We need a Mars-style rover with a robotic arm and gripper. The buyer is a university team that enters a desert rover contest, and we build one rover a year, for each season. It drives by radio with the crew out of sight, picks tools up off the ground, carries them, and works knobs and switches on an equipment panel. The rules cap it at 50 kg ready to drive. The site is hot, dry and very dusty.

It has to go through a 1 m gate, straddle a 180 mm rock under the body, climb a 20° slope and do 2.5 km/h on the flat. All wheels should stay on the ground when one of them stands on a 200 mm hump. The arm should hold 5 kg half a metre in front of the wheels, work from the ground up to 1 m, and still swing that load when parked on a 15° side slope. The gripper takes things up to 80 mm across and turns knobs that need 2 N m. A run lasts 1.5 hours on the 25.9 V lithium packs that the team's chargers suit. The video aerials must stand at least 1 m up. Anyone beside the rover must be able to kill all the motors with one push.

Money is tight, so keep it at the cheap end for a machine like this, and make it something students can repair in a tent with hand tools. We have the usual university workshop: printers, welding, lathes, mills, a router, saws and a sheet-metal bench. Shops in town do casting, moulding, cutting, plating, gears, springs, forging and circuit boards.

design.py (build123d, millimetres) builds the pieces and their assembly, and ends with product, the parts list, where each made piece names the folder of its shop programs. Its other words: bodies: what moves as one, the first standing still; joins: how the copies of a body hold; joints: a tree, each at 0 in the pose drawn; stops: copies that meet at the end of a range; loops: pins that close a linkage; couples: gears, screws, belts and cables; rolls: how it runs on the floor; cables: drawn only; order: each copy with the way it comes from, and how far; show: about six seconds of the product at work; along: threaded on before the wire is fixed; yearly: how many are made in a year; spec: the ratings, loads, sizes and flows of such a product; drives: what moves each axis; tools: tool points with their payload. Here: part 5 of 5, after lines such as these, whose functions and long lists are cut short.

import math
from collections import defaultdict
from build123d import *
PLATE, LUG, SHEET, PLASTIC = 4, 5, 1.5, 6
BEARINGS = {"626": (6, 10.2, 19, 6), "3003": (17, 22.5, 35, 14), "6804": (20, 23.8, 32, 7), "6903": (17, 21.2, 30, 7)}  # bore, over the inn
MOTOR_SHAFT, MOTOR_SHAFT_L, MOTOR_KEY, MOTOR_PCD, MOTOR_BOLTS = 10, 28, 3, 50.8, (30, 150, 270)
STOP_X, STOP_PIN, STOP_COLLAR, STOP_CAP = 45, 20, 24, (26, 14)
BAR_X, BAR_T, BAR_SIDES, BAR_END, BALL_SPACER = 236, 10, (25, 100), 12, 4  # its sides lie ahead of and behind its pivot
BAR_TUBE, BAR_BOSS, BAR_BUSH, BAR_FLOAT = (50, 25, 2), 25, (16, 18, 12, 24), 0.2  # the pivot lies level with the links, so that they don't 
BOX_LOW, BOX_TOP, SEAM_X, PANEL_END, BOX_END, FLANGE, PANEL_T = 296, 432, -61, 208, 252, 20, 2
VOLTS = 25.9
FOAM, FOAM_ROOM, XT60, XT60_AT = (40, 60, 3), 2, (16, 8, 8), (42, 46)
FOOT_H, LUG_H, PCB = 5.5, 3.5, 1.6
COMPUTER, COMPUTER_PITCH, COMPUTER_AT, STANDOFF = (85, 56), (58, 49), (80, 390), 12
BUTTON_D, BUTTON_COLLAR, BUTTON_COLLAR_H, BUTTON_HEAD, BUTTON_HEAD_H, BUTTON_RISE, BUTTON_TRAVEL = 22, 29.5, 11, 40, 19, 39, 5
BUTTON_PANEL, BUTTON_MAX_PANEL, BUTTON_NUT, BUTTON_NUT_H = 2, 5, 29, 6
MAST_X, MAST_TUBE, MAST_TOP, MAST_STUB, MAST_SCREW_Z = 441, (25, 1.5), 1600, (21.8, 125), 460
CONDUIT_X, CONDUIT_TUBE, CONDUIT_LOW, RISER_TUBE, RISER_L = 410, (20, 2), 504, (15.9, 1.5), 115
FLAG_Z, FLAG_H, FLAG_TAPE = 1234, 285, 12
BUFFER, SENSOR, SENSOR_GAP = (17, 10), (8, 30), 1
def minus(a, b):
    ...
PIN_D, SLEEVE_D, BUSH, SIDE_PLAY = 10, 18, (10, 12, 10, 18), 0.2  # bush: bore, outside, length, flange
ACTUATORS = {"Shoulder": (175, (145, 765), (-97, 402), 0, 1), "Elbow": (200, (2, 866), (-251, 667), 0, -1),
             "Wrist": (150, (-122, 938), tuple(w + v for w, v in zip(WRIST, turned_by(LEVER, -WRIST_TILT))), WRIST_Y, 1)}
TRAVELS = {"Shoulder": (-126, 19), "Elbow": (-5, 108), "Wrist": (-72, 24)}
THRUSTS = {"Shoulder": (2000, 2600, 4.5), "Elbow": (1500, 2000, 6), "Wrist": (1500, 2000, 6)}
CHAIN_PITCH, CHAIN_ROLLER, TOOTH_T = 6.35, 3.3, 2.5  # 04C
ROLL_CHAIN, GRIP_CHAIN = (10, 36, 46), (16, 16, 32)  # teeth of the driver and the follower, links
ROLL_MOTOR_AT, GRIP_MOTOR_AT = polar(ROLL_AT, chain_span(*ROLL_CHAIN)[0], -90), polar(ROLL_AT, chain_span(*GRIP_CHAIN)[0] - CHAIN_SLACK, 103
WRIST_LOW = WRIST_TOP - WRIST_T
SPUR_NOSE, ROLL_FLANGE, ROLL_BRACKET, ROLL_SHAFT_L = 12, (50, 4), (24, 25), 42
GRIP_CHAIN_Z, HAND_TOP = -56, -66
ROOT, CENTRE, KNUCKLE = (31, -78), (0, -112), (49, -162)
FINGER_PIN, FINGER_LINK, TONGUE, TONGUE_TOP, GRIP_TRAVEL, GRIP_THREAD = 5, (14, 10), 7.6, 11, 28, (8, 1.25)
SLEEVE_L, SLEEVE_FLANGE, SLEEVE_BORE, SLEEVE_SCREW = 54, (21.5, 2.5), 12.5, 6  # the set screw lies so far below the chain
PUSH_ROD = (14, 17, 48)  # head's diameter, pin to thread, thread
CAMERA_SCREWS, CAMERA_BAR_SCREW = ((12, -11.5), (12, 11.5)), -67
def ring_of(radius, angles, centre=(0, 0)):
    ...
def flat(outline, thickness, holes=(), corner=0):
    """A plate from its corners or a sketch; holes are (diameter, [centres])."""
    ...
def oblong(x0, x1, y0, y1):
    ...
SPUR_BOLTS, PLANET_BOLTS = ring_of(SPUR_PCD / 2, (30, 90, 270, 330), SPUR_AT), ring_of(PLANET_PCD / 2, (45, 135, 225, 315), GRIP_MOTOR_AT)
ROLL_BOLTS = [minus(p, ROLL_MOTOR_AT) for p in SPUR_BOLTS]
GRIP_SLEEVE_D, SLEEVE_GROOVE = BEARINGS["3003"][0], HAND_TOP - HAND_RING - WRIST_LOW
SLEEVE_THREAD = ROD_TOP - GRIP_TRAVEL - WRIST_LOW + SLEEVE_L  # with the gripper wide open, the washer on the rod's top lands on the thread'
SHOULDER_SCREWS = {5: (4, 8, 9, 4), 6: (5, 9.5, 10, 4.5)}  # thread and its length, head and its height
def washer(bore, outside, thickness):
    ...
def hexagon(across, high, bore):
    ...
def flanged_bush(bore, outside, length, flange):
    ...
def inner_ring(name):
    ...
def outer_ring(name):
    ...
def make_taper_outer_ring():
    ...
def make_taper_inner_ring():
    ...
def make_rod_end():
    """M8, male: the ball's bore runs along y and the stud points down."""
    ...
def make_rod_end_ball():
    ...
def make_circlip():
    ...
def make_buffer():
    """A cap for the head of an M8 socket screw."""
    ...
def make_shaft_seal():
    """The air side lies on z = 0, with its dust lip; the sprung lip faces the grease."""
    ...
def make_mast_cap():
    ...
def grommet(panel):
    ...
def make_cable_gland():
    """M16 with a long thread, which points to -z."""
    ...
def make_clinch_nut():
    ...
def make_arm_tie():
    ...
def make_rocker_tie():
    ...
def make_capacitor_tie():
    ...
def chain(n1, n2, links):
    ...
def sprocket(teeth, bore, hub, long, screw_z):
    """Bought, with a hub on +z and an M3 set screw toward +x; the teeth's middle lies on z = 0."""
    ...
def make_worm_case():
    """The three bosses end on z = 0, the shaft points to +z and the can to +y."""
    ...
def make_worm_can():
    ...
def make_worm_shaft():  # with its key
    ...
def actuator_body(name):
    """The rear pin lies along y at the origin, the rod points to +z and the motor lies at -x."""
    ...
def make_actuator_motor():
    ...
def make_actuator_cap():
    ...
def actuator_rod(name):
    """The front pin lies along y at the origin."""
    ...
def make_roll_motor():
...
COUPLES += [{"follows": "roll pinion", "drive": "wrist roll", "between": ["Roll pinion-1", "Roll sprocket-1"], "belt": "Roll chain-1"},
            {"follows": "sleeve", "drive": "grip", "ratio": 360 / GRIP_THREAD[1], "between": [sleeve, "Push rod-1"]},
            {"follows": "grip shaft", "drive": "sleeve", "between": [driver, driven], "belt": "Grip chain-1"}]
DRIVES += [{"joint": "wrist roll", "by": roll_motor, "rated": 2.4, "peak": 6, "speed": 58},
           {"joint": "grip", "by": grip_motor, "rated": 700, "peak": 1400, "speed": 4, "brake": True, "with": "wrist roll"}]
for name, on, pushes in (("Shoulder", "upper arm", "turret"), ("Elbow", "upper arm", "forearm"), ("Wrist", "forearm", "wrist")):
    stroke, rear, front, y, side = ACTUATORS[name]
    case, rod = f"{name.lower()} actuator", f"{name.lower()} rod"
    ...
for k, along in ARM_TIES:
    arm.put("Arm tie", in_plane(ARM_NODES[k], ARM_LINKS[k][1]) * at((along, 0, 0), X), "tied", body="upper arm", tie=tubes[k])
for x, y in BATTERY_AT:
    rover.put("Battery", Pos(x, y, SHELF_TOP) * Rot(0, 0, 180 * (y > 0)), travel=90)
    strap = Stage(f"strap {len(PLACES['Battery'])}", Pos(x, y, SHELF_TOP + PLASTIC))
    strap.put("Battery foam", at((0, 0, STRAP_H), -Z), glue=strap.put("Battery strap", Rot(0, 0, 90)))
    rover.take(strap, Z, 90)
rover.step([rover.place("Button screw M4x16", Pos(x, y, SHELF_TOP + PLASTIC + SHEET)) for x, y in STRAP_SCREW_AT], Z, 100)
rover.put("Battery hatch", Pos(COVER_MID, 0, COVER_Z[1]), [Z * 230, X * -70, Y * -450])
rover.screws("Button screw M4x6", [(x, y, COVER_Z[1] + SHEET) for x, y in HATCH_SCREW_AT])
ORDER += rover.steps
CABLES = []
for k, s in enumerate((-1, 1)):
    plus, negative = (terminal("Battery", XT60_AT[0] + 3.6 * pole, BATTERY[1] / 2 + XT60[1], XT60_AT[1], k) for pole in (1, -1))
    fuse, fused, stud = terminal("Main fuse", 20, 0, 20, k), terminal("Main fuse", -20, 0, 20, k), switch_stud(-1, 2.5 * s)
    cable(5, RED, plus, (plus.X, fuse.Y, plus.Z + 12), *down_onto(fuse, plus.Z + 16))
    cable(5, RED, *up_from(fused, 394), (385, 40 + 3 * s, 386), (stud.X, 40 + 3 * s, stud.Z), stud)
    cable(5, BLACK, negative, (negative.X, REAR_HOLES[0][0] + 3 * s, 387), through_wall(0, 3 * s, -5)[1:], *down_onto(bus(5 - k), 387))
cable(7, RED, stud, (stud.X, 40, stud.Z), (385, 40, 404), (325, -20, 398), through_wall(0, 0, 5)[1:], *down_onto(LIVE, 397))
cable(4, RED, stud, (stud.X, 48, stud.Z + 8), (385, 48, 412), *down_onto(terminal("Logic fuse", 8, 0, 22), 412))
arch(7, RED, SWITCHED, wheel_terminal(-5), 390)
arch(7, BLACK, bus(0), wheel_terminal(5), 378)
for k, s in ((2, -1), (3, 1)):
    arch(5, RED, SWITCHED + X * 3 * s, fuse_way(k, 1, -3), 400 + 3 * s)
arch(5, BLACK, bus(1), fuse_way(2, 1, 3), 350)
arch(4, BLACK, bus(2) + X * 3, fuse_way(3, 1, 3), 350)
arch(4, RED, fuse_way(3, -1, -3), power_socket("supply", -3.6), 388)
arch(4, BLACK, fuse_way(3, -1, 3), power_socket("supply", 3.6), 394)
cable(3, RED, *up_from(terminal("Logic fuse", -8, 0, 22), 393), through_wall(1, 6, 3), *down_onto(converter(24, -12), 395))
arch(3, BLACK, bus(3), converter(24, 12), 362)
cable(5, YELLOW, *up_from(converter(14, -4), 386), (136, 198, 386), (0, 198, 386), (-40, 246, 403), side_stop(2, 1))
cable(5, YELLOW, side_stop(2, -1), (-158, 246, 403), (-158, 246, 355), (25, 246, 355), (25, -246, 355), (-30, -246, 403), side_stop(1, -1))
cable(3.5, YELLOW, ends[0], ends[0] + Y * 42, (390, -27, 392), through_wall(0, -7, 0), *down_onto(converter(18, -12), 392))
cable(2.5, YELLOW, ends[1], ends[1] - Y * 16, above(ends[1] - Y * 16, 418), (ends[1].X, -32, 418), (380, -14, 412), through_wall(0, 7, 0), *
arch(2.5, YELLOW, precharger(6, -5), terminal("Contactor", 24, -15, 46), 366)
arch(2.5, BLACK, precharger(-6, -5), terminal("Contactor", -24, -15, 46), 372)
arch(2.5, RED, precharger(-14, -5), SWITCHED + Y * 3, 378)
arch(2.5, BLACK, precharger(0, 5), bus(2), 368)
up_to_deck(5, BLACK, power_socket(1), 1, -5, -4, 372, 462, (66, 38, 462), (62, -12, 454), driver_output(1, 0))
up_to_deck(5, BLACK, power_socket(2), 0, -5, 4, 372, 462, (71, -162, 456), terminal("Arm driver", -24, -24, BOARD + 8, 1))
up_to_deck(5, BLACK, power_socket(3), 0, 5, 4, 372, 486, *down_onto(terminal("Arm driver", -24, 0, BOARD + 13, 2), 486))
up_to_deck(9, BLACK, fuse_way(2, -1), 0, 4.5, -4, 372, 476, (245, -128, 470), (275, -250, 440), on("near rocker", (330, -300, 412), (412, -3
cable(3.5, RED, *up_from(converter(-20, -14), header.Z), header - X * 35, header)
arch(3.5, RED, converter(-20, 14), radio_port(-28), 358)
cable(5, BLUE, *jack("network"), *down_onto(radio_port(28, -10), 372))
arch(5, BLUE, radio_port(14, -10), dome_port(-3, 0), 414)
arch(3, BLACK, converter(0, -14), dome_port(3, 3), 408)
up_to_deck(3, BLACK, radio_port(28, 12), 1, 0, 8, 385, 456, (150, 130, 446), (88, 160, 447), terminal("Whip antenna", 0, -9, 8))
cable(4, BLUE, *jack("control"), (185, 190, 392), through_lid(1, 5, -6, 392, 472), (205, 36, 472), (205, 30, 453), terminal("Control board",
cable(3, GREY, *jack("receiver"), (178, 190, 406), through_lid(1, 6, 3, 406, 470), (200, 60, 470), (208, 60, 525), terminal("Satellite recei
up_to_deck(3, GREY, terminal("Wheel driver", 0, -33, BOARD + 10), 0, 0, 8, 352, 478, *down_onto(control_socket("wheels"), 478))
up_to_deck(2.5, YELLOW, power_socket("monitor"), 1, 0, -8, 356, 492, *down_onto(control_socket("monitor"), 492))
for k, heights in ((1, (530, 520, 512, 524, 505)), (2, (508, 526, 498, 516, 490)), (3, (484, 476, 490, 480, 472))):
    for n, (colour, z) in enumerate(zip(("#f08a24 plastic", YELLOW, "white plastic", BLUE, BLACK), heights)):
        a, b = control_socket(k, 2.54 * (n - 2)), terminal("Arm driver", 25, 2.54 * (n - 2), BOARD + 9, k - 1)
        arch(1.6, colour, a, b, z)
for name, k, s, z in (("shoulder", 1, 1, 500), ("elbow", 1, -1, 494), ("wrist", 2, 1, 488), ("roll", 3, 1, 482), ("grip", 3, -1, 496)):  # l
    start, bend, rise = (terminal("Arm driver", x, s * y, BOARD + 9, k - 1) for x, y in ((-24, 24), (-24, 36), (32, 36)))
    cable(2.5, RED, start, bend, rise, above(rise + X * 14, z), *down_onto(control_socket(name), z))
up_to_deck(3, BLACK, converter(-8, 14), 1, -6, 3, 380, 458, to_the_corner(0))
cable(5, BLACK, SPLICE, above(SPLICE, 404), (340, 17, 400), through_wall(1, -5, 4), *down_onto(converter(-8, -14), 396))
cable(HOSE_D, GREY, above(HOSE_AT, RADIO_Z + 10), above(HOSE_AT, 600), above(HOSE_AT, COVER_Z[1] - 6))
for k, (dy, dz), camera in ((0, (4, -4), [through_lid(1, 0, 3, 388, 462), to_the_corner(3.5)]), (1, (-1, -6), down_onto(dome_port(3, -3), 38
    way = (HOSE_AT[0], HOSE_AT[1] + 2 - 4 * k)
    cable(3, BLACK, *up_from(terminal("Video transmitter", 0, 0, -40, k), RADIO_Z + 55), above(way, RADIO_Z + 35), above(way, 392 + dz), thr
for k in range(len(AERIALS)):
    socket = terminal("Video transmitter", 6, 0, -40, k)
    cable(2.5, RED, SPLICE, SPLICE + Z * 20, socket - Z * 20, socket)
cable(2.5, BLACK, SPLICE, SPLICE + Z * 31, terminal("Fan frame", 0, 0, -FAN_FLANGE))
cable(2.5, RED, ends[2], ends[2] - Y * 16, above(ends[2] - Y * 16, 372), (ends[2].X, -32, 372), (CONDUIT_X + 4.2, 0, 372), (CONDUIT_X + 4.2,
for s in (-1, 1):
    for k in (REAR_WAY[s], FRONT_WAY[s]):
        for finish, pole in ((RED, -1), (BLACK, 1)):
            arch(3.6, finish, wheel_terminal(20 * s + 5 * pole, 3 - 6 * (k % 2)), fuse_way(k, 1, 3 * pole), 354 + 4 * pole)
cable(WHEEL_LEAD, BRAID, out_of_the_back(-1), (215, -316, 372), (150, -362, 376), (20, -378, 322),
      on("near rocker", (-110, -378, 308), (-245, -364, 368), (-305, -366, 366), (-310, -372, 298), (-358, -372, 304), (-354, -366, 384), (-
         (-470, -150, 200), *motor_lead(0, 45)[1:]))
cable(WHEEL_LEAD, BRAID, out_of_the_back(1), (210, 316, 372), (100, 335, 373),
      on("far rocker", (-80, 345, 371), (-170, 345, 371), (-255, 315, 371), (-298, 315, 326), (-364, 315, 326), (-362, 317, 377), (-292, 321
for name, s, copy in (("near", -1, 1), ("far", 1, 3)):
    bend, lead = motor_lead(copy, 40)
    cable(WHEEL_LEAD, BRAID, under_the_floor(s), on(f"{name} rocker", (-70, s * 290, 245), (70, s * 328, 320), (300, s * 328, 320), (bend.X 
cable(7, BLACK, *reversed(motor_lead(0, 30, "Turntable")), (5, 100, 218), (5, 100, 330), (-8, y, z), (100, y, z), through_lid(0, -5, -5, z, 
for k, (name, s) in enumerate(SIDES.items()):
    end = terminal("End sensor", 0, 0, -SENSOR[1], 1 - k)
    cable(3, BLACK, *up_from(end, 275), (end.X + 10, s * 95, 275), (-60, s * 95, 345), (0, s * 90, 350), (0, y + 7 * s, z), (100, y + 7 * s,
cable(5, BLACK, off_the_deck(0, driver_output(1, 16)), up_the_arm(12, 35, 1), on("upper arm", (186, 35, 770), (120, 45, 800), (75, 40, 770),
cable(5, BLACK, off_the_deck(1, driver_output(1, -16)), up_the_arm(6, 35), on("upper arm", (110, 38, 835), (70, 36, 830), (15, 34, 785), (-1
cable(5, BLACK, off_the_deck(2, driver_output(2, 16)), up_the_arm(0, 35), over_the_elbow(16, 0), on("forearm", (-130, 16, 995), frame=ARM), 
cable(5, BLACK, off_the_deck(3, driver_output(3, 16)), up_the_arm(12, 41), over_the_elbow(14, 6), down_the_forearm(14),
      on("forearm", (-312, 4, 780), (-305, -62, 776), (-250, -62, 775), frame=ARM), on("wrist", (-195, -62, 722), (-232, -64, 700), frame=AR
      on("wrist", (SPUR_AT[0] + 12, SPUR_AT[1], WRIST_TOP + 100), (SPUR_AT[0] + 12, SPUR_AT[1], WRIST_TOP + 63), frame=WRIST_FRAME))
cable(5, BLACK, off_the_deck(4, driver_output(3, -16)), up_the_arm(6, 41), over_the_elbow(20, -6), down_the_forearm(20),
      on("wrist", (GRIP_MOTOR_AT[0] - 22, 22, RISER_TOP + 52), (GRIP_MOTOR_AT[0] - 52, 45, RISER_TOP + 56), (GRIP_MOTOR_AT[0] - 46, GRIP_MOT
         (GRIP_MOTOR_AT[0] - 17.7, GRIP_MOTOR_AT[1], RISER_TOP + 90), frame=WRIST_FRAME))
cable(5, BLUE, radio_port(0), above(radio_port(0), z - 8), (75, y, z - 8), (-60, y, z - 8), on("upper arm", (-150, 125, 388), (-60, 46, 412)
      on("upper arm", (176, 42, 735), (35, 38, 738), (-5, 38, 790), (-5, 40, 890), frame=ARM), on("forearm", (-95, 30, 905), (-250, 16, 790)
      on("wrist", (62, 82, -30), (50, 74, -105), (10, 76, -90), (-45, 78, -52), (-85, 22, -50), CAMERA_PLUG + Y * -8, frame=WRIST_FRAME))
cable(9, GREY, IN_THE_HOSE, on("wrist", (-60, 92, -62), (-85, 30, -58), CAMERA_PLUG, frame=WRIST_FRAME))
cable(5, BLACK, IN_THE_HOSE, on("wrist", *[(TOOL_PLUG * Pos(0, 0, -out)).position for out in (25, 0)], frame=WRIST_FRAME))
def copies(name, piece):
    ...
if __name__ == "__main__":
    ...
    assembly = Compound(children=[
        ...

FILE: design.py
        *copies("Bearing 6804 inner ring", inner_ring("6804")),  # Bearing 6804 inner ring
        *copies("Bearing 6804 outer ring", outer_ring("6804")),  # Bearing 6804 outer ring
        *copies("Bearing 6903 inner ring", inner_ring("6903")),  # Bearing 6903 inner ring
        *copies("Bearing 6903 outer ring", outer_ring("6903")),  # Bearing 6903 outer ring
        *copies("Taper bearing cup", make_taper_outer_ring()),  # Taper bearing cup
        *copies("Taper bearing cone", make_taper_inner_ring()),  # Taper bearing cone
        *copies("Shaft seal", make_shaft_seal()),  # Shaft seal
        *copies("Hinge bush", flanged_bush(*BUSH)),  # Hinge bush
        *copies("Bar bush", flanged_bush(*BAR_BUSH)),  # Bar bush
        *copies("Grip shaft bush", flanged_bush(8, 10, 5.5, 15)),  # Grip shaft bush
        *copies("Rod end", make_rod_end()),  # Rod end
        *copies("Rod end ball", make_rod_end_ball()),  # Rod end ball
        *copies("Ball spacer", washer(8.2, 11, BALL_SPACER)),  # Ball spacer
        *copies("Eye spacer", washer(6.2, 10, 11.5)),  # Eye spacer
        *copies("Pinion spacer", washer(6.2, 10, WRIST_LOW - ROLL_BRACKET[1] - HAND_TOP - TOOTH_T)),  # Pinion spacer
        *copies("Board spacer", washer(3.2, 6, FOOT_H)),  # Board spacer
        *copies("Standoff", hexagon(5, STANDOFF, 2.5)),  # Standoff
        *copies("Circlip", make_circlip()),  # Circlip
        *copies("Stop cap", washer(STOP_PIN - 0.4, *STOP_CAP)),  # Stop cap
        *copies("Buffer", make_buffer()),  # Buffer
        *copies("Mast cap", make_mast_cap()),  # Mast cap
        *copies("Grommet", grommet(SHEET)),  # Grommet
        *copies("Lid grommet", grommet(PANEL_T)),  # Lid grommet
        *copies("Arm tie", make_arm_tie()),  # Arm tie
        *copies("Rocker tie", make_rocker_tie()),  # Rocker tie
        *copies("Capacitor tie", make_capacitor_tie()),  # Capacitor tie
        *copies("Tape band", washer(CONDUIT_TUBE[0], CONDUIT_TUBE[0] + 1.6, 18)),  # Tape band
        *copies("Mast sleeve", washer(MAST_TUBE[0], MAST_TUBE[0] + 2.4, 100)),  # Mast sleeve
        *copies("Flag tape", washer(MAST_TUBE[0], MAST_TUBE[0] + 2.4, FLAG_TAPE)),  # Flag tape
        *copies("Flag", make_flag()),  # Flag
        *copies("Wheel motor case", make_worm_case()),  # Wheel motor case
        *copies("Wheel motor can", make_worm_can()),  # Wheel motor can
        *copies("Wheel motor shaft", make_worm_shaft()),  # Wheel motor shaft
        *copies("Turntable motor case", make_worm_case()),  # Turntable motor case
        *copies("Turntable motor can", make_worm_can()),  # Turntable motor can
        *copies("Turntable motor shaft", make_worm_shaft()),  # Turntable motor shaft
        *copies("Shoulder actuator body", actuator_body("Shoulder")),  # Shoulder actuator body
        *copies("Shoulder actuator motor", make_actuator_motor()),  # Shoulder actuator motor
        *copies("Shoulder actuator cap", make_actuator_cap()),  # Shoulder actuator cap
        *copies("Shoulder actuator rod", actuator_rod("Shoulder")),  # Shoulder actuator rod
        *copies("Elbow actuator body", actuator_body("Elbow")),  # Elbow actuator body
        *copies("Elbow actuator motor", make_actuator_motor()),  # Elbow actuator motor
        *copies("Elbow actuator cap", make_actuator_cap()),  # Elbow actuator cap
        *copies("Elbow actuator rod", actuator_rod("Elbow")),  # Elbow actuator rod
        *copies("Wrist actuator body", actuator_body("Wrist")),  # Wrist actuator body
        *copies("Wrist actuator motor", make_actuator_motor()),  # Wrist actuator motor
        *copies("Wrist actuator cap", make_actuator_cap()),  # Wrist actuator cap
        *copies("Wrist actuator rod", actuator_rod("Wrist")),  # Wrist actuator rod
        *copies("Roll motor", make_roll_motor()),  # Roll motor
        *copies("Roll motor shaft", flatted_shaft(6, ROLL_SHAFT_L, 5.5, 12)),  # Roll motor shaft
        *copies("Grip motor", make_grip_motor()),  # Grip motor
        *copies("Grip motor shaft", flatted_shaft(8, 20, 7, 15)),  # Grip motor shaft
        *copies("Roll chain", chain(*ROLL_CHAIN)),  # Roll chain
        *copies("Grip chain", chain(*GRIP_CHAIN)),  # Grip chain
        *copies("Roll pinion", sprocket(ROLL_CHAIN[0], 6, 13, 11, 7)),  # Roll pinion
        *copies("Grip sprocket", sprocket(GRIP_CHAIN[0], 8, 19, 7, 4)),  # Grip sprocket
        *copies("Sleeve sprocket", sprocket(GRIP_CHAIN[1], GRIP_SLEEVE_D, 25, GRIP_CHAIN_Z - HAND_TOP, SLEEVE_SCREW)),  # Sleeve sprocket
        *copies("Wrist camera", make_wrist_camera()),  # Wrist camera
        *copies("Camera window", make_camera_window()),  # Camera window
        *copies("Dome camera", make_dome_camera()),  # Dome camera
        *copies("Dome window", make_dome_window()),  # Dome window
        *copies("Hanging eye", make_tow_eye()),  # Hanging eye
        *copies("Arm driver", make_arm_driver()),  # Arm driver
        *copies("Wheel driver", make_wheel_driver()),  # Wheel driver
        *copies("Computer", make_computer()),  # Computer
        *copies("Contactor", make_contactor()),  # Contactor
        *copies("Precharger", make_precharger()),  # Precharger
        *copies("Fuse block", make_fuse_block()),  # Fuse block
        *copies("Bus bar", make_bus_bar()),  # Bus bar
        *copies("Main switch body", make_switch_body()),  # Main switch body
        *copies("Main switch nut", hexagon(27, 5, BUTTON_D)),  # Main switch nut
        *copies("Main switch key", make_switch_key()),  # Main switch key
        *copies("End sensor", make_end_sensor()),  # End sensor
        *copies("Sensor nut", hexagon(13, 4, SENSOR[0])),  # Sensor nut
        *copies("Tool plug", make_tool_plug()),  # Tool plug
        *copies("Main fuse", make_main_fuse()),  # Main fuse
        *copies("Converter", make_converter()),  # Converter
        *copies("Radio", make_radio()),  # Radio
        *copies("Whip antenna", make_whip_antenna()),  # Whip antenna
        *copies("Satellite receiver", make_satellite_receiver()),  # Satellite receiver
        *copies("Corner camera", make_corner_camera()),  # Corner camera
        *copies("Battery", make_battery()),  # Battery
        *copies("Battery foam", flat(oblong(-FOAM[0] / 2, FOAM[0] / 2, -FOAM[1] / 2, FOAM[1] / 2), FOAM[2])),  # Battery foam
        *copies("Logic fuse", make_logic_fuse()),  # Logic fuse
        *copies("Clinch nut", make_clinch_nut()),  # Clinch nut
        *copies("Cable gland", make_cable_gland()),  # Cable gland
        *copies("Gland nut", hexagon(22, 5, 16)),  # Gland nut
        *copies("Buffer capacitor", make_capacitor()),  # Buffer capacitor
        *copies("Stop button body", make_button_body()),  # Stop button body
        *copies("Stop button head", make_button_head()),  # Stop button head
        *copies("Stop button nut", make_button_nut()),  # Stop button nut
        *copies("Stop button contacts", make_button_contacts()),  # Stop button contacts
        *copies("Fan frame", make_fan_frame()),  # Fan frame
        *copies("Fan rotor", make_fan_rotor()),  # Fan rotor
        *copies("Video transmitter", make_video_transmitter()),  # Video transmitter
        *copies("Short mushroom antenna", mushroom(8, 28)),  # Short mushroom antenna
        *copies("Long mushroom antenna", mushroom(28, 42)),  # Long mushroom antenna
    ])

STAINLESS, ALUMINIUM, SHEET_ALUMINIUM = "stainless steel 304", "aluminium 6061-T6", "aluminium 5052-H32"
WHEEL_MOTOR = "worm gear motor 24 V 100 W, 50 rpm, 10 N m, 25 N m and 14 A stalled, keyed shaft 10"
TURN_MOTOR = "worm gear motor 24 V 50 W, 20 rpm, 10 N m, 25 N m and 7 A stalled, keyed shaft 10"
ROLL_MOTOR = "gear motor 37 mm with Hall encoder, 24 V, 35 rpm, 0.7 N m, 1.5 A stalled, long shaft"
GRIP_MOTOR = "planetary gear motor 36 mm with Hall encoder, 24 V, 200 rpm, 0.9 N m, 6 A stalled"
ANGULAR_BEARING = "double-row angular contact ball bearing 3003-2RS, 17 x 35 x 14, C0 5.5 kN"
MAIN_SWITCH = "battery isolator switch 100 A 32 V with key, neck M22"
END_SENSOR = "inductive proximity sensor M8 x 1, flush, 2 mm, 5 V, normally closed, with lock nut"
GLAND = "cable gland M16 x 1.5, long thread, cable 5 to 10 mm, nylon, with lock nut"
COARSE = {2.5: 0.45, 3: 0.5, 4: 0.7, 5: 0.8, 6: 1, 8: 1.25, 10: 1.5}


def made(name, material, finish, **more):
    return {"folder": name.lower().replace(" ", "_"), "material": material, "finish": finish, **more}


def bought(name, material, finish, grams, **more):
    return {"bought": name, "material": material, "finish": finish, "grams": grams, **more}


def tapped(d, start, end, male=False, pitch=None):
    return {"male": male, "d": d, "pitch": pitch or COARSE[d], "from": start, "to": end}


def bought_actuator(name):
    stroke, rear, front, *_ = ACTUATORS[name]
    (rated, stalled, speed), (short, long) = THRUSTS[name], (round(math.dist(rear, front) + end) for end in TRAVELS[name])
    return (f"electric linear actuator 24 V 1.5 A, {rated} N, {stalled} N stalled, {2 * rated} N static, {speed} mm/s, stroke {stroke}, "
            f"with potentiometer and adjustable end switches, set to {short} and {long} between the pins")


def bought_bearing(size, grams):
    bore, _, outside, width = BEARINGS[size]
    return bought(f"sealed deep groove ball bearing {size}-2RS, {bore} x {outside} x {width}", "bearing steel 100Cr6", "ground steel", grams)


def bought_shoulder_screw(d, length):
    thread, long, head, high = SHOULDER_SCREWS[d]
    grams = round(0.0062 * (d * d * length + thread * thread * long + head * head * high), 1)
    return bought(f"socket shoulder screw, shoulder {d} x {length}, thread M{thread}, class 12.9", "alloy steel 12.9", "blackened steel", grams, threads=[tapped(thread, (0, 0, -length), (0, 0, -length - long), male=True)])


WORM_CASE_THREADS = [tapped(6, (*p, 0), (*p, -14)) for p in ring_of(MOTOR_PCD / 2, MOTOR_BOLTS)]
WORM_SHAFT_THREADS = [tapped(4, (0, 0, MOTOR_SHAFT_L), (0, 0, MOTOR_SHAFT_L - 12))]

product = {
    "name": "Mars analogue rover with arm",
    "yearly": 1,  # a student team builds one for each season's contest
    "pieces": {
        "Rim band": made("Rim band", STAINLESS, "polished stainless steel"),
        "Rim ring": made("Rim ring", STAINLESS, "polished stainless steel"),
        "Spoke": made("Spoke", STAINLESS, "polished stainless steel"),
        "Hub": made("Hub", STAINLESS, "polished stainless steel"),
        "Tread": made("Tread", "rubber NR", "#d9a350 rubber"),
        "Tread grip": made("Tread grip", "rubber NR", "#d9a350 rubber"),
        "Finger facing": made("Finger facing", "rubber NR", "black rubber"),
        "Outer leg": made("Outer leg", STAINLESS, "#141a22 paint"),
        "Inner leg": made("Inner leg", STAINLESS, "#141a22 paint"),
        "Fork crown": made("Fork crown", STAINLESS, "#141a22 paint"),
        "Axle": made("Axle", STAINLESS, "stainless steel"),
        "Fork pad": made("Fork pad", STAINLESS, "stainless steel"),
        "Motor plate": made("Motor plate", STAINLESS, "stainless steel"),
        "Fork boss": made("Fork boss", STAINLESS, "stainless steel"),
        "Fork lug": made("Fork lug", STAINLESS, "#141a22 paint"),
        "Motor boss": made("Motor boss", ALUMINIUM, "aluminium"),
        "Rocker tube": made("Rocker tube", STAINLESS, "stainless steel"),
        "Pivot boss": made("Pivot boss", STAINLESS, "stainless steel"),
        "Bow": made("Bow", STAINLESS, "stainless steel"),
        "Crank": made("Crank", STAINLESS, "stainless steel"),
        "Stub shaft": made("Stub shaft", STAINLESS, "stainless steel"),
        "Turret plate": made("Turret plate", STAINLESS, "stainless steel"),
        "Turret nose": made("Turret nose", STAINLESS, "stainless steel"),
        "Nose post": made("Nose post", STAINLESS, "stainless steel"),
        "Nose lug": made("Nose lug", STAINLESS, "stainless steel"),
        "Shoulder cheek": made("Shoulder cheek", STAINLESS, "stainless steel"),
        "Lower arm tube": made("Lower arm tube", STAINLESS, "stainless steel"),
        "Middle arm tube": made("Middle arm tube", STAINLESS, "stainless steel"),
        "Top arm tube": made("Top arm tube", STAINLESS, "stainless steel"),
        "Arm sleeve": made("Arm sleeve", STAINLESS, "stainless steel"),
        "Shoulder lug": made("Shoulder lug", STAINLESS, "stainless steel"),
        "Elbow lug": made("Elbow lug", STAINLESS, "stainless steel"),
        "Elbow bridge": made("Elbow bridge", STAINLESS, "stainless steel"),
        "Forearm root": made("Forearm root", STAINLESS, "stainless steel"),
        "Forearm tube": made("Forearm tube", STAINLESS, "stainless steel"),
        "Forearm end": made("Forearm end", STAINLESS, "stainless steel"),
        "Elbow cheek": made("Elbow cheek", STAINLESS, "stainless steel"),
        "Forearm lug": made("Forearm lug", STAINLESS, "stainless steel"),
        "Actuator stub": made("Actuator stub", STAINLESS, "stainless steel"),
        "Wrist sleeve": made("Wrist sleeve", STAINLESS, "stainless steel"),
        "Arm pin": made("Arm pin", STAINLESS, "stainless steel"),
        "Wrist pin": made("Wrist pin", STAINLESS, "stainless steel"),
        "Wrist plate": made("Wrist plate", STAINLESS, "stainless steel"),
        "Wrist boss": made("Wrist boss", ALUMINIUM, "aluminium"),
        "Wrist ear": made("Wrist ear", STAINLESS, "stainless steel"),
        "Wrist lever": made("Wrist lever", STAINLESS, "stainless steel"),
        "Motor riser": made("Motor riser", STAINLESS, "stainless steel"),
        "Camera bar": made("Camera bar", STAINLESS, "stainless steel"),
        "Camera post": made("Camera post", STAINLESS, "stainless steel"),
        "Camera pad": made("Camera pad", STAINLESS, "stainless steel"),
        "Knee plate": made("Knee plate", STAINLESS, "stainless steel"),
        "Lug pad": made("Lug pad", STAINLESS, "stainless steel"),
        "Pivot spacer": made("Pivot spacer", STAINLESS, "stainless steel"),
        "Spindle spacer": made("Spindle spacer", STAINLESS, "stainless steel"),
        "Seal collar": made("Seal collar", STAINLESS, "stainless steel"),
        "Wrist spacer": made("Wrist spacer", STAINLESS, "stainless steel"),
        "Bar sleeve": made("Bar sleeve", STAINLESS, "stainless steel"),
        "Grip shaft": made("Grip shaft", STAINLESS, "stainless steel"),
        "Push rod": made("Push rod", "stainless steel 420", "stainless steel", threads=[tapped(8, (0, 0, PUSH_ROD[1] + 3), (0, 0, sum(PUSH_ROD[1:])), male=True)]),  # 1.4021+QT800, sold hardened and tempered
        "Front rail": made("Front rail", ALUMINIUM, "#15171b paint"),
        "Side rail": made("Side rail", ALUMINIUM, "#15171b paint"),
        "Cross tube": made("Cross tube", ALUMINIUM, "#15171b paint"),
        "Rear rail": made("Rear rail", ALUMINIUM, "#15171b paint"),
        "Pivot block": made("Pivot block", ALUMINIUM, "#15171b paint"),
        "Bar tie": made("Bar tie", ALUMINIUM, "#15171b paint"),
        "Bar boss": made("Bar boss", ALUMINIUM, "#15171b paint"),
        "Mast tie": made("Mast tie", ALUMINIUM, "#15171b paint"),
        "Mast stub": made("Mast stub", ALUMINIUM, "#15171b paint"),
        "Turntable bed": made("Turntable bed", ALUMINIUM, "#15171b paint"),
        "Rocker plug": made("Rocker plug", ALUMINIUM, "aluminium"),
        "Stop pin": made("Stop pin", ALUMINIUM, "aluminium"),
        "Differential bar": made("Differential bar", ALUMINIUM, "aluminium"),
        "Link rod": made("Link rod", ALUMINIUM, "aluminium"),
        "Roll bracket": made("Roll bracket", ALUMINIUM, "aluminium"),
        "Spindle housing": made("Spindle housing", ALUMINIUM, "aluminium"),
        "Conduit foot": made("Conduit foot", ALUMINIUM, "aluminium"),
        "Hand block": made("Hand block", ALUMINIUM, "#4a4843 anodised aluminium"),
        "Finger link": made("Finger link", ALUMINIUM, "#4a4843 anodised aluminium"),
        "Finger plate": made("Finger plate", ALUMINIUM, "#17181c paint"),
        "Mast": made("Mast", ALUMINIUM, "white paint"),
        "Near panel": made("Near panel", SHEET_ALUMINIUM, "#263a4c paint"),
        "Far panel": made("Far panel", SHEET_ALUMINIUM, "#263a4c paint"),
        "Wing": made("Wing", SHEET_ALUMINIUM, "#263a4c paint"),
        "Strap": made("Strap", SHEET_ALUMINIUM, "#263a4c paint"),
        "Seam strap": made("Seam strap", SHEET_ALUMINIUM, "#263a4c paint"),
        "Front tab": made("Front tab", SHEET_ALUMINIUM, "#263a4c paint"),
        "Rear wall": made("Rear wall", SHEET_ALUMINIUM, "#17181c paint"),
        "Lid": made("Lid", SHEET_ALUMINIUM, "#17181c paint"),
        "Bulkhead": made("Bulkhead", SHEET_ALUMINIUM, "white paint"),
        "Battery cover": made("Battery cover", SHEET_ALUMINIUM, "white paint"),
        "Battery hatch": made("Battery hatch", SHEET_ALUMINIUM, "white paint"),
        "Lid tab": made("Lid tab", SHEET_ALUMINIUM, "white paint"),
        "Battery shelf": made("Battery shelf", SHEET_ALUMINIUM, "aluminium"),
        "Battery strap": made("Battery strap", SHEET_ALUMINIUM, "aluminium"),
        "Deck": made("Deck", "ASA", "white plastic"),
        "Battery tray": made("Battery tray", "ASA", "white plastic"),
        "Floor": made("Floor", "ASA", "#c9b648 plastic"),
        "Radio face": made("Radio face", "ASA", "#a9a9bc plastic"),
        "Conduit": made("Conduit", "PVC", "#19c878 plastic"),
        "Mast collar": made("Mast collar", "PETG", "white plastic"),
        "Finger pad": made("Finger pad", "PETG", "black plastic"),
        "Near guard": made("Near guard", "PETG", "black plastic"),
        "Far guard": made("Far guard", "PETG", "black plastic"),
        "Radio box": made("Radio box", "PA12", "#1d2638 plastic"),
        "Turntable gear": made("Turntable gear", "steel C45", "blackened steel"),
        "Pinion": made("Pinion", "steel C45", "blackened steel"),
        "Spindle": made("Spindle", "steel C45", "blackened steel"),
        "Roll sprocket": made("Roll sprocket", STAINLESS, "stainless steel"),
        "Grip sleeve": made("Grip sleeve", "phosphor bronze", "bronze", threads=[tapped(8, (0, 0, -SLEEVE_L), (0, 0, SLEEVE_THREAD - SLEEVE_L))]),
        "Power board": made("Power board", "FR4", "green"),
        "Control board": made("Control board", "FR4", "green"),
        "Screw M2.5x6": {"bought": "ISO4762 M2.5x6"},
        "Screw M3x8": {"bought": "ISO4762 M3x8"},
        "Screw M3x12": {"bought": "ISO4762 M3x12"},
        "Threaded rod M3x75": {"bought": "ROD M3x75"},
        "Screw M5x16": {"bought": "ISO4762 M5x16"},
        "Screw M6x30": {"bought": "ISO4762 M6x30"},
        "Screw M8x12": {"bought": "ISO4762 M8x12"},
        "Screw M8x35": {"bought": "ISO4762 M8x35"},
        "Screw M8x40": {"bought": "ISO4762 M8x40"},
        "Screw M8x55": {"bought": "ISO4762 M8x55"},
        "Countersunk screw M4x10": {"bought": "ISO10642 M4x10"},
        "Countersunk screw M6x16": {"bought": "ISO10642 M6x16"},
        "Button screw M3x10": {"bought": "ISO7380 M3x10"},
        "Button screw M3x25": {"bought": "ISO7380 M3x25"},
        "Button screw M4x6": {"bought": "ISO7380 M4x6"},
        "Button screw M4x10": {"bought": "ISO7380 M4x10"},
        "Button screw M4x16": {"bought": "ISO7380 M4x16"},
        "Button screw M6x10": {"bought": "ISO7380 M6x10"},
        "Button screw M6x20": {"bought": "ISO7380 M6x20"},
        "Button screw M6x45": {"bought": "ISO7380 M6x45"},
        "Button screw M8x16": {"bought": "ISO7380 M8x16"},
        "Set screw M3x4": {"bought": "ISO4026 M3x4"},
        "Set screw M3x6": {"bought": "ISO4026 M3x6"},
        "Set screw M4x5": {"bought": "ISO4026 M4x5"},
        "Tapping screw 2.9x6.5": {"bought": "TAPPING 2.9x6.5"},
        "Tapping screw 2.9x9.5": {"bought": "TAPPING 2.9x9.5"},
        "Tapping screw 2.9x13": {"bought": "TAPPING 2.9x13"},
        "Tapping screw 3.9x9.5": {"bought": "TAPPING 3.9x9.5", "finish": "blackened steel"},
        "Tapping screw 3.9x13": {"bought": "TAPPING 3.9x13", "finish": "blackened steel"},
        "Lock nut M3": {"bought": "ISO10511 M3"},
        "Lock nut M4": {"bought": "ISO10511 M4"},
        "Lock nut M5": {"bought": "ISO7040 M5"},
        "Lock nut M8": {"bought": "ISO7040 M8"},
        "Lock nut M16": {"bought": "ISO7040 M16"},
        "Thin nut M8": {"bought": "ISO4035 M8"},
        "Nut M6": {"bought": "ISO4035 M6"},
        "Washer M6": {"bought": "ISO7089 M6"},
        "Large washer M16": bought("large washer M16, ISO 7093", "steel", "zinc steel", 41),
        "Large washer M4": bought("large washer M4, ISO 7093", "steel", "zinc steel", 0.8),
        "Large washer M8": bought("large washer M8, ISO 7093", "steel", "zinc steel", 6),
        "Shoulder screw 5x20": bought_shoulder_screw(5, 20),
        "Shoulder screw 5x25": bought_shoulder_screw(5, 25),
        "Shoulder screw 6x30": bought_shoulder_screw(6, 30),
        "Shoulder screw 6x55": bought_shoulder_screw(6, 55),
        "Axle pin": bought("slotted spring pin ISO 8752 5 x 24, heavy duty, 17.5 kN in double shear", "spring steel", "blackened steel", 2.2),
        "Shim ring": bought("shim ring 17 x 24 x 1, DIN 988", "steel", "steel", 1.8),
        "Bearing 626 inner ring": bought_bearing("626", 2),
        "Bearing 626 outer ring": bought_bearing("626", 6),
        "Bearing 3003 inner ring": bought(ANGULAR_BEARING, "bearing steel 100Cr6", "ground steel", 18),
        "Bearing 3003 outer ring": bought(ANGULAR_BEARING, "bearing steel 100Cr6", "ground steel", 37),
        "Bearing 6804 inner ring": bought_bearing("6804", 5),
        "Bearing 6804 outer ring": bought_bearing("6804", 13),
        "Bearing 6903 inner ring": bought_bearing("6903", 5),
        "Bearing 6903 outer ring": bought_bearing("6903", 13),
        "Taper bearing cup": bought("taper roller bearing 30204, 20 x 47 x 15.25", "bearing steel 100Cr6", "ground steel", 40),
        "Taper bearing cone": bought("taper roller bearing 30204, 20 x 47 x 15.25", "bearing steel 100Cr6 ring and rollers, pressed steel cage", "ground steel", 80),
        "Shaft seal": bought("rotary shaft seal 30 x 47 x 7, DIN 3760 AS, with dust lip", "rubber NBR", "black rubber", 16),
        "Hinge bush": bought("flanged plain bush 10 x 12 x 10, flange 18, sintered bronze", "sintered bronze", "bronze", 3.5),
        "Bar bush": bought("flanged plain bush 16 x 18 x 12, flange 24, plastic", "filled PA6", "dark grey plastic", 1.3),
        "Grip shaft bush": bought("flanged plain bush 8 x 10 x 5.5, flange 15, plastic", "filled PA6", "dark grey plastic", 0.4),
        "Rod end": bought("male rod end M8, right-hand, bore 8, 10 kN", "zinc steel", "zinc steel", 22, threads=[tapped(8, (0, 0, -17), (0, 0, -42), male=True)]),
        "Rod end ball": bought("male rod end M8, right-hand, bore 8, 10 kN", "bearing steel", "chrome", 10),
        "Ball spacer": bought("spacer sleeve 8.2 x 11 x 4", "steel", "zinc steel", 1.3),
        "Eye spacer": bought("spacer sleeve 6.2 x 10 x 11.5", "aluminium", "aluminium", 1.5),
        "Pinion spacer": bought("spacer sleeve 6.2 x 10 x 3.5", "aluminium", "aluminium", 0.5),
        "Board spacer": bought("spacer sleeve 3.2 x 6 x 5.5", "PA6", "white plastic", 0.2),
        "Standoff": bought("hexagon standoff M2.5 x 12, tapped through", "brass", "brass", 1.7, threads=[tapped(2.5, (0, 0, 0), (0, 0, STANDOFF))]),
        "Circlip": bought("external circlip 17 x 1, DIN 471", "spring steel", "blackened steel", 0.8, flexible=True),
        "Stop cap": bought("polyurethane rubber sleeve 20 x 26 x 14, 90 Shore A", "rubber PU", "black rubber", 4),
        "Buffer": bought("rubber buffer cap 17 x 10 for an M8 socket head, 90 Shore A", "rubber PU", "black rubber", 1.5),
        "Mast cap": bought("ribbed tube plug for 25 mm tube", "LDPE", "white plastic", 3),
        "Grommet": bought("rubber grommet, hole 28, bore 22, panel 1.5", "rubber EPDM", "black rubber", 2.5),
        "Lid grommet": bought("rubber grommet, hole 28, bore 22, panel 2", "rubber EPDM", "black rubber", 2.5),
        "Arm tie": bought("cable tie 4.8 x 200", "PA6", "black plastic", 1.2, flexible=True),
        "Rocker tie": bought("cable tie 4.8 x 160", "PA6", "black plastic", 1, flexible=True),
        "Capacitor tie": bought("cable tie 4.8 x 300", "PA6", "black plastic", 1.8, flexible=True),
        "Tape band": bought("PVC tape 18 mm, wound", "PVC", "black plastic", 1, flexible=True),
        "Mast sleeve": bought("hook-and-loop wrap 100 mm", "fabric", "black fabric", 8),
        "Flag tape": bought("PVC tape 12 mm, wound", "PVC", "black plastic", 1, flexible=True),
        "Flag": bought("flag 300 x 450, polyester cloth", "fabric", "#147a48 fabric", 25),
        "Wheel motor case": bought(WHEEL_MOTOR, "aluminium and bronze", "dark grey paint", 430, threads=WORM_CASE_THREADS),
        "Wheel motor can": bought(WHEEL_MOTOR, "steel, copper and ferrite", "#121a24 paint", 800),

        "Wheel motor shaft": bought(WHEEL_MOTOR, "steel C45", "steel", 45, threads=WORM_SHAFT_THREADS),
        "Turntable motor case": bought(TURN_MOTOR, "aluminium and bronze", "dark grey paint", 430, threads=WORM_CASE_THREADS),
        "Turntable motor can": bought(TURN_MOTOR, "steel, copper and ferrite", "#121a24 paint", 800),
        "Turntable motor shaft": bought(TURN_MOTOR, "steel C45", "steel", 45, threads=WORM_SHAFT_THREADS),
        "Shoulder actuator body": bought(bought_actuator("Shoulder"), "aluminium and zinc", "#c4c4c2 paint", 520),
        "Shoulder actuator motor": bought(bought_actuator("Shoulder"), "steel", "zinc steel", 270),
        "Shoulder actuator cap": bought(bought_actuator("Shoulder"), "PA6", "black plastic", 8),
        "Shoulder actuator rod": bought(bought_actuator("Shoulder"), "aluminium", "aluminium", 230),
        "Elbow actuator body": bought(bought_actuator("Elbow"), "aluminium and zinc", "#c4c4c2 paint", 550),
        "Elbow actuator motor": bought(bought_actuator("Elbow"), "steel", "zinc steel", 270),
        "Elbow actuator cap": bought(bought_actuator("Elbow"), "PA6", "black plastic", 8),
        "Elbow actuator rod": bought(bought_actuator("Elbow"), "aluminium", "aluminium", 255),
        "Wrist actuator body": bought(bought_actuator("Wrist"), "aluminium and zinc", "#c4c4c2 paint", 490),
        "Wrist actuator motor": bought(bought_actuator("Wrist"), "steel", "zinc steel", 270),
        "Wrist actuator cap": bought(bought_actuator("Wrist"), "PA6", "black plastic", 8),
        "Wrist actuator rod": bought(bought_actuator("Wrist"), "aluminium", "aluminium", 205),
        "Roll motor": bought(ROLL_MOTOR, "steel and zinc", "zinc steel", 210, threads=[tapped(3, (*p, 0), (*p, 6)) for p in ROLL_BOLTS]),
        "Roll motor shaft": bought(ROLL_MOTOR, "steel C45", "steel", 10),
        "Grip motor": bought(GRIP_MOTOR, "steel and zinc", "zinc steel", 360, threads=[tapped(3, (*minus(p, GRIP_MOTOR_AT), 0), (*minus(p, GRIP_MOTOR_AT), 7)) for p in PLANET_BOLTS]),
        "Grip motor shaft": bought(GRIP_MOTOR, "steel C45", "steel", 11),
        "Roll chain": bought(f"roller chain 04C-1, {ROLL_CHAIN[2]} pitches", "steel", "blackened steel", 40),
        "Grip chain": bought(f"roller chain 04C-1, {GRIP_CHAIN[2]} pitches", "steel", "blackened steel", 27),
        "Roll pinion": bought("sprocket 04C, 10 teeth, bore 6, set screw M3", "steel C45", "blackened steel", 12, threads=[tapped(3, (3, 0, 7), (6.5, 0, 7))]),
        "Grip sprocket": bought("sprocket 04C, 16 teeth, bore 8, set screw M3", "steel C45", "blackened steel", 25, threads=[tapped(3, (4, 0, 4), (9.5, 0, 4))]),
        "Sleeve sprocket": bought("sprocket 04C, 16 teeth, bore 17, set screw M3", "steel C45", "blackened steel", 28, threads=[tapped(3, (8.5, 0, SLEEVE_SCREW), (12.5, 0, SLEEVE_SCREW))]),
        "Wrist camera": bought("network bullet camera 12 V 5 W", "ABS and aluminium", "#d6d2d2 plastic", 270, threads=[tapped(4, (*p, 0), (*p, 9)) for p in CAMERA_SCREWS]),
        "Camera window": bought("network bullet camera 12 V 5 W", "PC", "black plastic", 12),
        "Dome camera": bought("network dome camera 12 V 5 W with composite video output", "ABS", "#e4dfd2 plastic", 240),
        "Dome window": bought("network dome camera 12 V 5 W with composite video output", "PC", "black plastic", 6),
        "Hanging eye": bought("hanging eye M6 with a nylon body", "PA6 and steel", "white plastic", 12, threads=[tapped(6, (0, 0, 0), (0, 0, 12), male=True)]),
        "Arm driver": bought("two-channel DC motor driver 5 to 30 V, 10 A, 30 A peak, with adjustable current limit", "FR4", "#1c2438 plastic", 55),
        "Wheel driver": bought("two-channel DC motor driver 6 to 33 V, 60 A", "FR4 and aluminium", "black anodised aluminium", 240),
        "Computer": bought("single-board computer 5 V 3 A", "FR4", "green plastic", 55),
        "Contactor": bought("DC contactor 100 A, coil 24 V 3 W with diode", "PBT and copper", "black plastic", 260),
        "Precharger": bought("precharge module 24 V, resistor 10 ohm 25 W with diode, coil output that closes at 90%", "PBT and aluminium", "black plastic", 45),
        "Fuse block": bought("fuse block 32 V, six separate ways with return terminals, blade fuses 4 x 10 A and 2 x 20 A", "PBT and brass", "black plastic", 110),
        "Bus bar": bought("bus bar 100 A, six studs M5", "PBT and brass", "black plastic", 70),
        "Main switch body": bought(MAIN_SWITCH, "PA6 and copper", "black plastic", 85, threads=[tapped(BUTTON_D, (0, 0, 0.5), (0, 0, SWITCH_NECK), male=True, pitch=1.5)]),
        "Main switch nut": bought(MAIN_SWITCH, "PA6", "black plastic", 2, threads=[tapped(BUTTON_D, (0, 0, 0), (0, 0, 5), pitch=1.5)]),
        "Main switch key": bought(MAIN_SWITCH, "PA6", "red plastic", 8),
        "End sensor": bought(END_SENSOR, "brass", "nickel", 12, threads=[tapped(SENSOR[0], (0, 0, 0), (0, 0, 3 - SENSOR[1]), male=True, pitch=1)]),
        "Sensor nut": bought(END_SENSOR, "brass", "nickel", 3, threads=[tapped(SENSOR[0], (0, 0, 0), (0, 0, 4), pitch=1)]),
        "Tool plug": bought("two-pole T plug 12 V", "PA6 and brass", "red plastic", 3),
        "Main fuse": bought("bolt-down fuse 40 A 32 V in its holder", "PBT and copper", "black plastic", 45),
        "Converter": bought("DC converter 24 V to 12 V 5 A and 5 V 5 A", "aluminium", "aluminium", 160),
        "Radio": bought("network radio with four-port switch 12 V 8 W", "ABS", "white plastic", 170),
        "Whip antenna": bought("whip antenna 2.4 GHz 5 dBi with its foot", "ABS", "dark grey plastic", 35),
        "Satellite receiver": bought("satellite receiver with compass and folding post, 5 V", "ABS", "dark grey plastic", 50),
        "Corner camera": bought("analogue camera 12 V 1 W on its foot", "ABS", "black plastic", 25),
        "Battery": bought("lithium-ion pack 25.9 V 10 Ah, 7S4P 18650, 40 A, with protection board, thermistor and XT60 socket", "lithium-ion cells in PVC", "blue plastic", 1400),
        "Battery foam": bought("self-adhesive foam pad 40 x 60 x 3", "foam", "black rubber", 1),
        "Logic fuse": bought("blade fuse 10 A 32 V in its holder", "PA6 and brass", "black plastic", 14),
        "Clinch nut": {"bought": "CLINCH M4"},
        "Cable gland": bought(GLAND, "PA6", "black plastic", 7, threads=[tapped(16, (0, 0, 0), (0, 0, -15), male=True, pitch=1.5)]),
        "Gland nut": bought(GLAND, "PA6", "black plastic", 1.5, threads=[tapped(16, (0, 0, 0), (0, 0, 5), pitch=1.5)]),
        "Buffer capacitor": bought("electrolytic capacitor 22000 uF 63 V, 50 x 105, with leads", "aluminium", "#1b2030 plastic", 260),
        "Stop button body": bought("emergency stop button 22 mm, 40 mm head, twist release, 2 NC", "PA6", "black plastic", 14, threads=[tapped(BUTTON_D, (0, 0, -13), (0, 0, -0.5), male=True, pitch=1.5)]),
        "Stop button head": bought("emergency stop button 22 mm, 40 mm head, twist release, 2 NC", "PA6", "red plastic", 14),
        "Stop button nut": bought("emergency stop button 22 mm, 40 mm head, twist release, 2 NC", "PA6", "grey plastic", 4, threads=[tapped(BUTTON_D, (0, 0, -BUTTON_PANEL - BUTTON_NUT_H), (0, 0, -BUTTON_PANEL), pitch=1.5)]),
        "Stop button contacts": bought("emergency stop button 22 mm, 40 mm head, twist release, 2 NC", "PA6", "grey plastic", 27),
        "Fan frame": bought("brushless fan motor with impeller 80 mm, round frame, 12 V 2 W, 64 m3/h", "PBT-GF30", "black plastic", 44),
        "Fan rotor": bought("brushless fan motor with impeller 80 mm, round frame, 12 V 2 W, 64 m3/h", "PBT-GF30", "dark grey plastic", 30),
        "Video transmitter": bought("video transmitter 5.8 GHz 12 V 4 W with SMA socket", "aluminium", "black anodised aluminium", 22, threads=[tapped(6.35, (0, 0, 2.5), (0, 0, 8.5), male=True, pitch=0.7)]),
        "Short mushroom antenna": bought("mushroom antenna 5.8 GHz with SMA plug, short stem", "ABS and brass", "#3a1c22 plastic", 12, threads=[tapped(6.35, (0, 0, 0), (0, 0, 6), pitch=0.7)]),
        "Long mushroom antenna": bought("mushroom antenna 5.8 GHz with SMA plug, long stem", "ABS and brass", "#3a1c22 plastic", 12, threads=[tapped(6.35, (0, 0, 0), (0, 0, 6), pitch=0.7)]),
    },
    "bodies": BODIES, "joins": JOINS, "joints": JOINTS, "loops": LOOPS, "couples": COUPLES, "stops": STOPS, "drives": DRIVES, "order": ORDER,
    "rolls": {"along": [-1, 0, 0], "wheels": WHEELS},
    "tools": [{"on": "Hand block-1", "at": hand.point(0, 0, CENTRE[1] - 92), "payload_kg": 5}],
    "cables": CABLES,

    "show": [{"move": {"roll": 400}, "seconds": 1.5},
             {"move": {"turntable": 35, "elbow rod": 45, "grip": GRIP_TRAVEL}, "seconds": 1.2},
             {"move": {"shoulder rod": -93, "wrist rod": -40, "wrist roll": 90}, "seconds": 1.4},
             {"move": {"grip": 6}, "seconds": 0.6},
             {"move": {"shoulder rod": 0, "elbow rod": 0, "wrist rod": 0, "wrist roll": 0, "turntable": -30}, "seconds": 1.6}],
    "spec": {"grams": 48000, "volts": VOLTS, "run_hours": 1.5},
}
